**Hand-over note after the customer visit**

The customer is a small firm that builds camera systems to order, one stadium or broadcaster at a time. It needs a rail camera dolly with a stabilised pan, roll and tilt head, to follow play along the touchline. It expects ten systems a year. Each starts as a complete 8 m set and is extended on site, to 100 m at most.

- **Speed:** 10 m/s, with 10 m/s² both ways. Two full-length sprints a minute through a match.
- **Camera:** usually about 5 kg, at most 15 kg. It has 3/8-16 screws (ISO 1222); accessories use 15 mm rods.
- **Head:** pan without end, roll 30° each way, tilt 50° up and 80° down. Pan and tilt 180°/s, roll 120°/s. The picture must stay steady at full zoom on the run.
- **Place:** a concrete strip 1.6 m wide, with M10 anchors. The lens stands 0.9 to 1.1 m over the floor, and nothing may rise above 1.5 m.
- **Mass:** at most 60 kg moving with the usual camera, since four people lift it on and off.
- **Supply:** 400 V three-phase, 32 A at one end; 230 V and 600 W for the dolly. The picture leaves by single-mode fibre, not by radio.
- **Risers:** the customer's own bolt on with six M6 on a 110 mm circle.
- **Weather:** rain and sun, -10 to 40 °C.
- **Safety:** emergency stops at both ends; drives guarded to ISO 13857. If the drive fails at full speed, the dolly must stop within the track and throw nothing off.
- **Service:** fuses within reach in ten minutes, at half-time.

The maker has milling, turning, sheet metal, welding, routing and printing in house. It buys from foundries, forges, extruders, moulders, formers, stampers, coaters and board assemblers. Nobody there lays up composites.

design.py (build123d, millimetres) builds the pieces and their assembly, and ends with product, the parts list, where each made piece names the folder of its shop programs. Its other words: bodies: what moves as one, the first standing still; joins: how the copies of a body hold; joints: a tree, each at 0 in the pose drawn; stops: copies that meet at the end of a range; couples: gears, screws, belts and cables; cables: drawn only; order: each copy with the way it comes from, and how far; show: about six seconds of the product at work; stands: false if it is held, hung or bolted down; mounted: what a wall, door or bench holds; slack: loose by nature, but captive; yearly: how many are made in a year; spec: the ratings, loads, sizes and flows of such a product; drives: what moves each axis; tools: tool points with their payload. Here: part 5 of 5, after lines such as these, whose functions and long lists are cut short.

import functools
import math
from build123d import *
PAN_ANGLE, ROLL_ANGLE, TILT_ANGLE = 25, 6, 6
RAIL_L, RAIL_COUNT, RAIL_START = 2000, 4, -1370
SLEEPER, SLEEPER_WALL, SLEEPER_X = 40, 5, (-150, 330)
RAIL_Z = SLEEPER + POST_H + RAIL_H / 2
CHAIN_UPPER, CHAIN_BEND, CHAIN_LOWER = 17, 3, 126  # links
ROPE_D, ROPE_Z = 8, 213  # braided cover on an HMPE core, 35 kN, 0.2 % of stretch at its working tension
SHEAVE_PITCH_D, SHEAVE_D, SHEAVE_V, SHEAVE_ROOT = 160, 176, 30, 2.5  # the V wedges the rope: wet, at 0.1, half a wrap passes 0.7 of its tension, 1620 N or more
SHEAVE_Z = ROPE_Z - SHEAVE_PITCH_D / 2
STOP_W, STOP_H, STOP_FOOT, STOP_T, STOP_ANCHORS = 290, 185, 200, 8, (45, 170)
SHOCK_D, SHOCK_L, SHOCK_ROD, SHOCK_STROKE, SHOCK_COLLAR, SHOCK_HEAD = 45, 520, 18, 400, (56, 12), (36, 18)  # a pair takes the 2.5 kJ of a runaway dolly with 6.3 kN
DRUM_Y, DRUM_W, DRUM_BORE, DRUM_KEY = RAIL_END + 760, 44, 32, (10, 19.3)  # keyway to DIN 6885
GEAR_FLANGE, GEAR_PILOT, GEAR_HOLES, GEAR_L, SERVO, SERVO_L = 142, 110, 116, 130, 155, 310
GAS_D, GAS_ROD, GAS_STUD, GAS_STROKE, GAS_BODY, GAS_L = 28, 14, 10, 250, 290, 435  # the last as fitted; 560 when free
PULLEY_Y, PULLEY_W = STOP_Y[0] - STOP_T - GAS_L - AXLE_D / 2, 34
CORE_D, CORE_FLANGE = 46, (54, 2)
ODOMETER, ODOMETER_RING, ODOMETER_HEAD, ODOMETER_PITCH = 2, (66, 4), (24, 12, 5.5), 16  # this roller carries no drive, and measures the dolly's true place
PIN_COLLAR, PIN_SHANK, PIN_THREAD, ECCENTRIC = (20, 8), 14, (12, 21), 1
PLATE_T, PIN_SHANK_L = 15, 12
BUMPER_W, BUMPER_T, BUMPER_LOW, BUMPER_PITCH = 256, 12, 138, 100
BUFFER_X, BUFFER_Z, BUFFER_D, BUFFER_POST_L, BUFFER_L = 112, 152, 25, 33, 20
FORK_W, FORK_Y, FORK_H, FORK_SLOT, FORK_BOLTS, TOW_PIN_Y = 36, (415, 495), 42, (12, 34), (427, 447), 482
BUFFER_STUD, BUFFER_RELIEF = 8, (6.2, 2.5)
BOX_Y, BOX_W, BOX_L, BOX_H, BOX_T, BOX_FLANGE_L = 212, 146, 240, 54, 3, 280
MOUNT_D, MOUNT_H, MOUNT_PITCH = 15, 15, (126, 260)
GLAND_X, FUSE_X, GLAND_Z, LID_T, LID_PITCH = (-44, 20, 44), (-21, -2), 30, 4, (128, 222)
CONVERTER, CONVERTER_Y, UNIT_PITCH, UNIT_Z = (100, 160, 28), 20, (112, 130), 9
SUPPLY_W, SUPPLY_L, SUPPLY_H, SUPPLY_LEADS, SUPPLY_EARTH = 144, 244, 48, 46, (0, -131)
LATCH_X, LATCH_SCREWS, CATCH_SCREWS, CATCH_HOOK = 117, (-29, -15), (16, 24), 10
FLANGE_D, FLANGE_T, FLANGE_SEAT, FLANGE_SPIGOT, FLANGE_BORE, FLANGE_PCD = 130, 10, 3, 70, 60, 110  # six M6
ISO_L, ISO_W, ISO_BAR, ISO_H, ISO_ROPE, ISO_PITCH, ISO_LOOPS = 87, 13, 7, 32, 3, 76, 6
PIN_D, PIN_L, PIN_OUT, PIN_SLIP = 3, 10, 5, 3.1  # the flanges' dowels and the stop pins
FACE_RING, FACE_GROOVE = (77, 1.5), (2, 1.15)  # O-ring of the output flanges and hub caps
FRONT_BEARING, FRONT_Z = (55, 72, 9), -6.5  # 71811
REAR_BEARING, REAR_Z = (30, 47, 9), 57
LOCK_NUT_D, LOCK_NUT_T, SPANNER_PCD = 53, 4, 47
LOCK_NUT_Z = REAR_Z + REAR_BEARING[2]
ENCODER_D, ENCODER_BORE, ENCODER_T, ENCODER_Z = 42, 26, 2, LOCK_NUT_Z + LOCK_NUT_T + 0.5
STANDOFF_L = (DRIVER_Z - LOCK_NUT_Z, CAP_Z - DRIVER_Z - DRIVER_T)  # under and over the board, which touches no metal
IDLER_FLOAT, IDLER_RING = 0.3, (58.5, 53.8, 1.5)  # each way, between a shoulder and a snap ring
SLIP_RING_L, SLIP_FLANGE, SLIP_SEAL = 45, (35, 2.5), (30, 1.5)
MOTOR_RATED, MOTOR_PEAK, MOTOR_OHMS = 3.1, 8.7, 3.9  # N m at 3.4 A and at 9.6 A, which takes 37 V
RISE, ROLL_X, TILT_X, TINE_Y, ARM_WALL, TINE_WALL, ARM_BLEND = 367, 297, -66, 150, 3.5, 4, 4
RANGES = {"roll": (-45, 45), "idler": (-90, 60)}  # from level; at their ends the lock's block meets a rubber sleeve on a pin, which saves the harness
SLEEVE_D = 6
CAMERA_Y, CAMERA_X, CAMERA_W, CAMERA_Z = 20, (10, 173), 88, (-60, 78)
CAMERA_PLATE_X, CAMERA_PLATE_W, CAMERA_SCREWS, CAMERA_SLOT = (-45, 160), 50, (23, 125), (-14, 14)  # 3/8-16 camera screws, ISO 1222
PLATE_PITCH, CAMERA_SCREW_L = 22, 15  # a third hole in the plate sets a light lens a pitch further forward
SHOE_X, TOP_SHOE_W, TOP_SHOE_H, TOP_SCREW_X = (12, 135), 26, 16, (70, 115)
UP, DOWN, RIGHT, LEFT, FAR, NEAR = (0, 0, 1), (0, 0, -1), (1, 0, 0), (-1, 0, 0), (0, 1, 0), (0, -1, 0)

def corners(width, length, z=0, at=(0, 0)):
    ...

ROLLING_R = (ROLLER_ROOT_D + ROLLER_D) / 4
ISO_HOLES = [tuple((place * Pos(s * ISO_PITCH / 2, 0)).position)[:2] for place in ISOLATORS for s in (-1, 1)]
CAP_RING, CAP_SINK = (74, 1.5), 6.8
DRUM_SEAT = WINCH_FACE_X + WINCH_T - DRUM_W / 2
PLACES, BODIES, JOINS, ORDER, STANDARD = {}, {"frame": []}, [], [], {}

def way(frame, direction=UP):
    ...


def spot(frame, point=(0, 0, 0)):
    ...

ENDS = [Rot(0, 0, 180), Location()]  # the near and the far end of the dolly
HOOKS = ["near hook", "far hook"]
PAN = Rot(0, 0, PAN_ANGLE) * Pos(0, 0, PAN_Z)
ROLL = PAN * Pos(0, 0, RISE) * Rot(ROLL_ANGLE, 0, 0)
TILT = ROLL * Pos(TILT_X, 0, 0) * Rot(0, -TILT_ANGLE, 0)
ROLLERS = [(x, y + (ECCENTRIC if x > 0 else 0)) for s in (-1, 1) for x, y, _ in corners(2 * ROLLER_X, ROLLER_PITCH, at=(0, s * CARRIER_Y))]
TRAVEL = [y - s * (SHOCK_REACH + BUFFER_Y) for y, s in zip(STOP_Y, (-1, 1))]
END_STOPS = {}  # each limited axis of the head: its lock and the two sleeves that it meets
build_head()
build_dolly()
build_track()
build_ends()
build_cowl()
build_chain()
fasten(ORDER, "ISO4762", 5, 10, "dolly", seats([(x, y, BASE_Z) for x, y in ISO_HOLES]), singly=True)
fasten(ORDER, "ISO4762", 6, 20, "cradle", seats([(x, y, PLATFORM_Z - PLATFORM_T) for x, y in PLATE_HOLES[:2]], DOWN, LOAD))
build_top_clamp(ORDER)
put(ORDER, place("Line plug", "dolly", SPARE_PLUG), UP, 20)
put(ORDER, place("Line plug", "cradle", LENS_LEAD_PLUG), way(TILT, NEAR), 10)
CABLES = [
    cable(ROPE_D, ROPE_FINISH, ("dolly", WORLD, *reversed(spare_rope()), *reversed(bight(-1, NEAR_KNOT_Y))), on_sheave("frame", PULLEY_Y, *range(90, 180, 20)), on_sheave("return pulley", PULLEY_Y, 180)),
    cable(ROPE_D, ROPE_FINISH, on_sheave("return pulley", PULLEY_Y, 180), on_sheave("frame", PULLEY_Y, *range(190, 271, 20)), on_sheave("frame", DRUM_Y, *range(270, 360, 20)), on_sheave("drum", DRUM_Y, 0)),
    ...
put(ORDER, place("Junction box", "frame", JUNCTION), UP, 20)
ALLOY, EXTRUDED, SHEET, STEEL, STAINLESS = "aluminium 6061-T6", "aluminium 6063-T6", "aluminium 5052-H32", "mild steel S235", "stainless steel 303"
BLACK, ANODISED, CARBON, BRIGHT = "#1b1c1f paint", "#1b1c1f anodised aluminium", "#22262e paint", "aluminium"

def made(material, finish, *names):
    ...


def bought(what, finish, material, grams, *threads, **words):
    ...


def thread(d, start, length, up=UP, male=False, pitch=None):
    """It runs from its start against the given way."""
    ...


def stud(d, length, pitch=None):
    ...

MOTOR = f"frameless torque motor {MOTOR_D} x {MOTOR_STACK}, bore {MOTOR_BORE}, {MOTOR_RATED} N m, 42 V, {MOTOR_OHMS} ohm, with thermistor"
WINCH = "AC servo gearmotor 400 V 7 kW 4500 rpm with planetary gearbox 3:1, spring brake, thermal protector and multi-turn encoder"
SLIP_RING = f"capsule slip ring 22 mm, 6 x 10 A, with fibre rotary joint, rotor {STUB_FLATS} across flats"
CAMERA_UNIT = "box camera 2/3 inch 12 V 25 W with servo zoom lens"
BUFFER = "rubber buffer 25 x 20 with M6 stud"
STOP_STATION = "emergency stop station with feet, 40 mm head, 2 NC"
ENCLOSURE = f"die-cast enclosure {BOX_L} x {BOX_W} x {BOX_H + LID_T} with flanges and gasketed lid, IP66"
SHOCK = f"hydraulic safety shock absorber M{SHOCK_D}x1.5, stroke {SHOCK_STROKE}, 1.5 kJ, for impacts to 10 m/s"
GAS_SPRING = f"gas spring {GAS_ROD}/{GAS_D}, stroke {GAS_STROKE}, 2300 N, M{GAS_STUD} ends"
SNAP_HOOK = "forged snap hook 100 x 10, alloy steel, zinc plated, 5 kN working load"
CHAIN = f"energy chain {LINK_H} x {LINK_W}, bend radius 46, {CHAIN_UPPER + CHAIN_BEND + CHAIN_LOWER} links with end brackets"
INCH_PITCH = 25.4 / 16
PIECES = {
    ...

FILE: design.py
    **made(STAINLESS, "stainless steel", "Pulley axle", "Roller core", "Concentric pin", "Eccentric pin", "Tow fork", "Lens post", "Idler shaft"),
    **made("acetal (POM)", "black plastic", "Roller tyre", "Rope pad", "Rope strip"),
    **made("ASA", "#232426 plastic", "Near cowl", "Far cowl"),
    **made("foam", "black rubber", "Tilt gasket"),
    **made(SHEET, ANODISED, "Tow plate", "Chain shoe", "Tilt lid", "Cam strip"),
    **made(ALLOY, BRIGHT, "Drum", "Return pulley", "Pulley spacer", "Roller spacer", "Motor housing", "Idler housing", "End shield", "Lock nut", "Rim ring"),
    **made("aluminium 7075-T6", BRIGHT, "Joint shaft"),
    **made(ALLOY, BLACK, "Column tube", "Column flange", "Cowl collar"),
    **made(ALLOY, ANODISED, "Chassis", "Carrier", "Bumper", "Buffer post", "Tow arm", "Tow pillar", "Lower stage plate", "Upper stage plate", "Base block",
           "Joint cap", "Hub cap", "Joint lock", "Tilt box", "Balance slide", "Platform", "Balance knob", "Idler cheek", "Camera plate", "Lens support", "Upright rod", "Top rod",
           "Cross rod", "Rod block", "Corner clamp", "Cross clamp", "Top shoe"),
    **made("aluminium A356", CARBON, "Pan arm", "Fork"),
    **made("FR4", "green plastic", "Driver board", "Control board"),
    **made("PA12", "white plastic", "Slip ring fork"),
    **STANDARD,
    "Dowel": {"bought": "ISO2338 6x24"},
    "Pin": {"bought": f"ISO2338 {PIN_D}x{PIN_L}"},
    **{name: {"bought": "ORING {}x{}".format(*size)} for name, size in (("Cap O-ring", CAP_RING), ("Face O-ring", FACE_RING), ("Slip ring O-ring", SLIP_SEAL))},
    "Gland M16": {"bought": "GLAND M16"},
    **{f"{name} bearing {ring} ring": {"bought": f"BEARING {size}"} for name, size in (("Roller", 6202), ("Pulley", 6205)) for ring in ("inner", "outer")},
    **{f"{name} bearing {ring} ring": bought("thin section bearing {} x {} x {}, {}, sealed".format(*size, kind), "steel", "bearing steel 100Cr6", grams * share)
       for name, size, kind, grams in (("Front", FRONT_BEARING, "angular contact", 83), ("Rear", REAR_BEARING, "angular contact", 48), ("Idler", FRONT_BEARING, "deep groove", 83))
       for ring, share in (("inner", 0.4), ("outer", 0.6))},
    "Gland nut M16": bought("gland lock nut M16x1.5, hexagon 19, 3 thick, brass", "nickel", "brass", 3, thread(16, (0, 0, 3), 3, pitch=1.5)),
    "Gland nut M12": bought("thin panel nut M12x1.5, hexagon 15, 2.8 thick, brass", "nickel", "brass", 2, thread(12, (0, 0, 2.8), 2.8, pitch=1.5)),
    **{name: bought(f"brass spacer bolt M3 x {length}, male and female", "nickel", "brass", 0.22 * length, stud(3, 6), thread(3, (0, 0, length), 5))
       for name, length in zip(("Lower standoff", "Upper standoff"), STANDOFF_L)},
    "Button sealing screw": bought("self-sealing button head screw M5 x 16 with O-ring", "stainless steel", "stainless steel 304", 3, stud(5, 16)),
    "Sunk sealing screw": bought("self-sealing countersunk socket screw M3 x 8 with O-ring", "stainless steel", "stainless steel 304", 0.5, thread(3, (0, 0, -2), 6, male=True)),
    **{f"Sealing screw M{d}x{length}": bought(f"self-sealing socket cap screw M{d} x {length} with O-ring", "stainless steel", "stainless steel 304", grams, stud(d, length))
       for d, length, grams in ((3, 20, 1.4), (3, 50, 3), (4, 16, 2.2))},
    **{f"{unit} fuse": bought(f"panel fuse holder M12, IP67, with fuse 5 x 20, T {amps} A", "black plastic", "PBT-GF30", 7, stud(12, 8, 1.5)) for unit, amps in (("Head", 10), ("Converter", 1))},
    "Circlip": bought("shaft circlip DIN 471 15 x 1, groove 14.3 x 1.1", "blackened steel", "spring steel", 0.72, flexible=True),
    "Idler ring": bought("snap ring for a 55 shaft, {} x {} x {}".format(*IDLER_RING), "stainless steel", "stainless spring steel 301", 5, flexible=True),
    "Face seal": bought("axial lip seal 74 x 82 x 3, NBR", "black rubber", "rubber NBR", 2),
    "Stop sleeve": bought(f"rubber sleeve {SLEEVE_D} x {PIN_D} x {PIN_OUT}, 90 Shore A", "black rubber", "rubber NBR", 0.13),
    "Rubber washer": bought("EPDM washer 12 x 5 x 2", "black rubber", "rubber EPDM", 0.2),
    "Motor stator": bought(MOTOR, "steel", "electrical steel M270-35A", 480),
    "Motor windings": bought(MOTOR, "copper", "copper", 110),
    "Motor rotor": bought(MOTOR, "nickel", "steel", 260),
    "Encoder ring": bought(f"magnetic ring {ENCODER_D} x {ENCODER_BORE} x {ENCODER_T} on a steel hub, 64 pole pairs with nonius track", "dark grey plastic", "steel", 11),
    "Encoder reader": bought("absolute read head 20 bit, SPI, 3.3 V, solder mount", "black plastic", "FR4", 1),
    "Slip ring": bought(SLIP_RING, "black plastic", "PC", 38),
    "Slip ring rotor": bought(SLIP_RING, "brass", "brass", 10),
    "Plug": bought("push-pull plug with M8 panel socket, IP68", "chrome", "brass", 14, stud(8, 8)),
    "Line plug": bought("in-line push-pull coupling, 8 mm, IP68", "chrome", "brass", 9),
    "Breather": bought("pressure vent M8 with rain boot, IP67", "black rubber", "PA6", 4, stud(8, 8)),
    "Feed plug": bought("mains plug with M12 panel socket, 250 V 12 A, IP67", "black plastic", "PA6", 22, stud(12, 8, 1.5)),
    "Head plug": bought("hybrid plug with M12 panel socket, 2 x 12 A and a data pair, IP67", "black plastic", "PA6", 22, stud(12, 8, 1.5)),
    "Service socket": bought("D-size panel socket with sealing cap, 26 x 31", BLACK, "zinc", 30),
    "Power supply": bought(f"potted power supply 230 V to 42 V 600 W, 14.3 A, 95 %, fanless to 70 C, IP67, {BOX_FLANGE_L} x {SUPPLY_W} x {SUPPLY_H}", BRIGHT, "aluminium", 3900,
                           thread(6, (*SUPPLY_EARTH, BOX_T), BOX_T + 4), thread(12, (-SUPPLY_LEADS, -SUPPLY_L / 2, SUPPLY_H / 2), 8, NEAR, pitch=1.5)),
    "Electronics box": bought(ENCLOSURE, "light grey paint", "aluminium A380", 760, *[thread(4, p, 12) for p in corners(*LID_PITCH, BOX_H)],
                              *[thread(4, p, UNIT_Z - BOX_T) for p in corners(*UNIT_PITCH, UNIT_Z, (0, CONVERTER_Y))]),
    "Box lid": bought(ENCLOSURE, "light grey paint", "aluminium A380", 300),
    "Fibre converter": bought("fibre converter for video, CAN with terminator and a quadrature input, 18 to 60 V 8 W, 160 x 100 x 28", "dark grey paint", "aluminium", 450),
    "Odometer ring": bought("magnetic ring {} x {} x {} on a steel hub, 96 poles".format(ODOMETER_RING[0], CORE_FLANGE[0], ODOMETER_RING[1]), "dark grey plastic", "steel", 28),
    "Odometer reader": bought("magnetic read head, quadrature, 5 V, IP67", "black plastic", "PBT-GF30", 5, *[thread(3, (s * ODOMETER_PITCH / 2, 0, 0), ODOMETER_HEAD[2]) for s in (-1, 1)]),
    "Toggle latch": bought("toggle latch 50 x 17 with wire bail and tapped base, stainless, 300 N", "stainless steel", "stainless steel 304", 12, *[thread(3, (0, y, 0), 3, DOWN) for y in LATCH_SCREWS]),
    "Catch plate": bought("catch plate for toggle latch 50, tapped, stainless", "stainless steel", "stainless steel 304", 7, *[thread(3, (0, y, 0), 3, DOWN) for y in CATCH_SCREWS]),
    "Shock absorber": bought(SHOCK, "blackened steel", "steel", 3500, stud(SHOCK_D, 40, 1.5)),
    "Shock absorber rod": bought(SHOCK, "chrome", "steel", 1050),
    "Ring nut": bought(f"slotted ring nut M{SHOCK_D}x1.5, 58 x 10", "blackened steel", "steel", 75, thread(SHOCK_D, (0, 0, 10), 10, pitch=1.5)),
    "Gas spring": bought(GAS_SPRING, BLACK, "steel", 400, stud(GAS_STUD, STOP_T)),
    "Gas spring rod": bought(GAS_SPRING, "chrome", "steel", 350, thread(GAS_STUD, (0, 0, GAS_L), 15, DOWN, male=True)),
    "Box mount": bought("rubber buffer mount 15 x 15 M4, stud 10 mm and tapped hole", "black rubber", "steel", 7, stud(4, 10), thread(4, (0, 0, MOUNT_H), 5)),
    "Buffer stud": bought(BUFFER, "zinc steel", "steel", 11, stud(6, 18)),
    "Buffer": bought(BUFFER, "black rubber", "rubber NR", 9),
    "Snap hook": bought(SNAP_HOOK, "zinc steel", "alloy steel 42CrMo4", 101.4),
    "Snap hook gate": bought(SNAP_HOOK, "zinc steel", "alloy steel 42CrMo4", 28.6),
    "Isolator": bought(f"wire rope isolator {ISO_L} x {ISO_H}, {ISO_ROPE} mm rope, {ISO_LOOPS} loops", "stainless steel", "stainless steel 304", 60,
                       *[thread(5, (s * ISO_PITCH / 2, 0, z), ISO_BAR) for s in (-1, 1) for z in (ISO_BAR, ISO_H)]),
    "Chain upper run": bought(CHAIN, "#18191b plastic", "PA6-GF30", 38 * (CHAIN_UPPER + CHAIN_BEND)),
    "Chain lower run": bought(CHAIN, "#18191b plastic", "PA6-GF30", 38 * CHAIN_LOWER),
    "Cable clamp": bought("clip-on strain relief for energy chains", "#e8442a plastic", "PA6", 6),
    "Gearmotor": bought(WINCH, "dark grey paint", "steel", 31000, *[thread(10, p, 22) for p in corners(GEAR_HOLES, GEAR_HOLES)]),
    "Gearmotor shaft": bought(WINCH, "steel", "steel", 1200, thread(10, (0, 0, DRUM_SEAT + DRUM_W - 1), 24)),
    "Earth lug": bought("crimp ring terminal M6, 6 mm2", "tin", "copper", 2),
    "Post cap": bought(f"ribbed insert for square tube {SLEEPER} x {SLEEPER} x {SLEEPER_WALL}", "black plastic", "LDPE", 9),
    "Stop button box": bought(STOP_STATION, "yellow plastic", "PC", 130),
    "Stop button": bought(STOP_STATION, "red plastic", "PC", 20),
    "End sensor": bought("inductive safety sensor 40 x 40, two channels, range 15 mm on all metals, 24 V, with foot", "blue plastic", "PBT-GF30", 120),
    "Junction box": bought("junction box 120 x 80 x 57 with multi-pole socket, IP66", "light grey paint", "aluminium", 600),
    "Camera": bought(CAMERA_UNIT, BLACK, "aluminium", 1700, *[thread(9.525, (x, 0, CAMERA_Z[0]), 6.5, DOWN, pitch=INCH_PITCH) for x in CAMERA_SCREWS],
                     *[thread(6, (x, 0, CAMERA_Z[1]), 10) for x in TOP_SCREW_X]),
    "Lens": bought(CAMERA_UNIT, BLACK, "glass", 2800),
    "Rain cover": bought("rain cover for a box camera with zoom lens", "black fabric", "fabric", 300),
    "Camera screw": bought(f"camera screw 3/8-16 x {CAMERA_SCREW_L}, slotted", "stainless steel", "stainless steel 303", 14, stud(9.525, CAMERA_SCREW_L, INCH_PITCH)),
    "Thumb screw": bought("lobed thumb screw M5 x 8, head 22", "black plastic", "PA6", 7, stud(5, 8)),
    "Index plunger": bought("miniature index plunger M4, pin 2, with rest position", "blackened steel", "steel", 2, stud(4, 6)),
    "Clamping lever": bought("clamping lever M5 x 12, lever 32 mm", BLACK, "zinc", 20, stud(5, 12)),
}
PIECES["Joint shaft"]["threads"] = [thread(REAR_BEARING[0], (0, 0, ENCODER_Z), ENCODER_Z - LOCK_NUT_Z, male=True, pitch=1)]
PIECES["Lock nut"]["threads"] = [thread(REAR_BEARING[0], (0, 0, LOCK_NUT_T), LOCK_NUT_T, pitch=1)]
PIECES["Buffer post"]["threads"] = [thread(BUFFER_STUD, (0, 0, -BUFFER_RELIEF[1]), BUMPER_T - BUFFER_RELIEF[1], male=True)]
for pin in ("Concentric pin", "Eccentric pin"):
    PIECES[pin]["threads"] = [thread(PIN_THREAD[0], (0, 0, PIN_SHANK_L + PIN_THREAD[1]), PIN_THREAD[1], male=True)]
PIECES["Bumper"]["threads"] = [thread(BUFFER_STUD, (s * BUFFER_X, BUFFER_Z, BUMPER_T), BUMPER_T) for s in (-1, 1)]

DEGREES_A_MM = 360 / (math.pi * SHEAVE_PITCH_D)
LIMITS = {"roll": [end - ROLL_ANGLE for end in RANGES["roll"]], "tilt": [end + TILT_ANGLE for end in RANGES["idler"]]}

product = {
    "name": "Rail camera dolly with stabilised head",
    "yearly": 10,
    "pieces": PIECES,
    "bodies": BODIES,
    "joins": JOINS,
    "joints": [
        {"name": "travel", "type": "slide", "on": "frame", "moves": "dolly", "at": [0, 0, RAIL_Z], "axis": FAR, "range": TRAVEL},
        {"name": "pan", "type": "hinge", "on": "dolly", "moves": "pan arm", "at": spot(PAN), "axis": UP},
        {"name": "roll", "type": "hinge", "on": "pan arm", "moves": "fork", "at": spot(ROLL, (ROLL_X, 0, 0)), "axis": way(ROLL, RIGHT), "range": LIMITS["roll"]},
        {"name": "tilt", "type": "hinge", "on": "fork", "moves": "cradle", "at": spot(TILT), "axis": way(TILT, FAR), "range": LIMITS["tilt"]},
        *[{"name": name, "type": "hinge", "on": "frame", "moves": name, "at": [0, y, SHEAVE_Z], "axis": LEFT} for name, y in (("drum", DRUM_Y), ("return pulley", PULLEY_Y))],
        *[{"name": hook, "type": "hinge", "on": "dolly", "moves": hook, "at": spot(end, (0, TOW_PIN_Y, ROPE_Z)), "axis": RIGHT, "slack": True} for end, hook in zip(ENDS, HOOKS)],
        *[{"name": f"roller {k}", "type": "hinge", "on": "dolly", "moves": f"roller {k}", "at": [x, y, RAIL_Z], "axis": UP} for k, (x, y) in enumerate(ROLLERS, 1)]],

    "stops": [
        *[{"joint": "travel", "at": at, "between": [f"Buffer-{k}", f"Shock absorber rod-{k + 1}"]} for at, k in zip(TRAVEL, (1, 3))],
        *[{"joint": joint, "at": at, "between": [lock, sleeve]} for joint, (lock, *sleeves) in zip(LIMITS, END_STOPS.values()) for at, sleeve in zip(LIMITS[joint], sleeves)]],
    "couples": [
        {"follows": "drum", "drive": "travel", "ratio": DEGREES_A_MM, "cable": True},
        {"follows": "return pulley", "drive": "travel", "ratio": DEGREES_A_MM, "cable": True},
        *[{"follows": f"roller {k}", "drive": "travel", "ratio": -math.copysign(180 / math.pi / ROLLING_R, x), "between": [f"Roller tyre-{k}", f"Rail-{(y - RAIL_START) // RAIL_L + 1:.0f}"], "friction": True}
          for k, (x, y) in enumerate(ROLLERS, 1)]],
    "drives": [
        {"joint": "travel", "by": ["Gearmotor-1", "Gearmotor shaft-1"], "rated": 540, "peak": 1600, "speed": 10000, "brake": True},
        *[{"joint": joint, "by": [f"Motor stator-{k}", f"Motor rotor-{k}"], "rated": MOTOR_RATED, "peak": MOTOR_PEAK, "speed": speed, "brake": False}
          for k, (joint, speed) in enumerate((("pan", 180), ("roll", 120), ("tilt", 180)), 1)]],
    "tools": [{"on": "Camera plate-1", "at": spot(TILT), "payload_kg": 15}],
    "cables": CABLES,
    "order": ORDER,
    "stands": False,
    # The floor anchors belong to the site and are left out
    "mounted": [name for name in BODIES["frame"] if name.rsplit("-", 1)[0] in ("Sleeper", "End stop", "Winch base", "Return base", "Button foot", "Junction box")],
    "show": [
        {"move": {"travel": 300, "pan": -50, "tilt": 12}, "seconds": 1.2},
        {"move": {"travel": 3000, "pan": 35, "roll": -ROLL_ANGLE, "tilt": -25}, "seconds": 2.2},
        {"move": {"travel": 1400, "pan": 150, "roll": 22, "tilt": 55}, "seconds": 1.6},
        {"move": {"travel": 0, "pan": 0, "roll": 0, "tilt": 0}, "seconds": 1.6}],
    # Volts and watts are the dolly's; the winch has its own 400 V and 7 kW
    "spec": {"grams": 268500, "volts": 230, "watts": 600, "mates": [["Column flange-1", f"PCD {FLANGE_PCD}"]]},
}
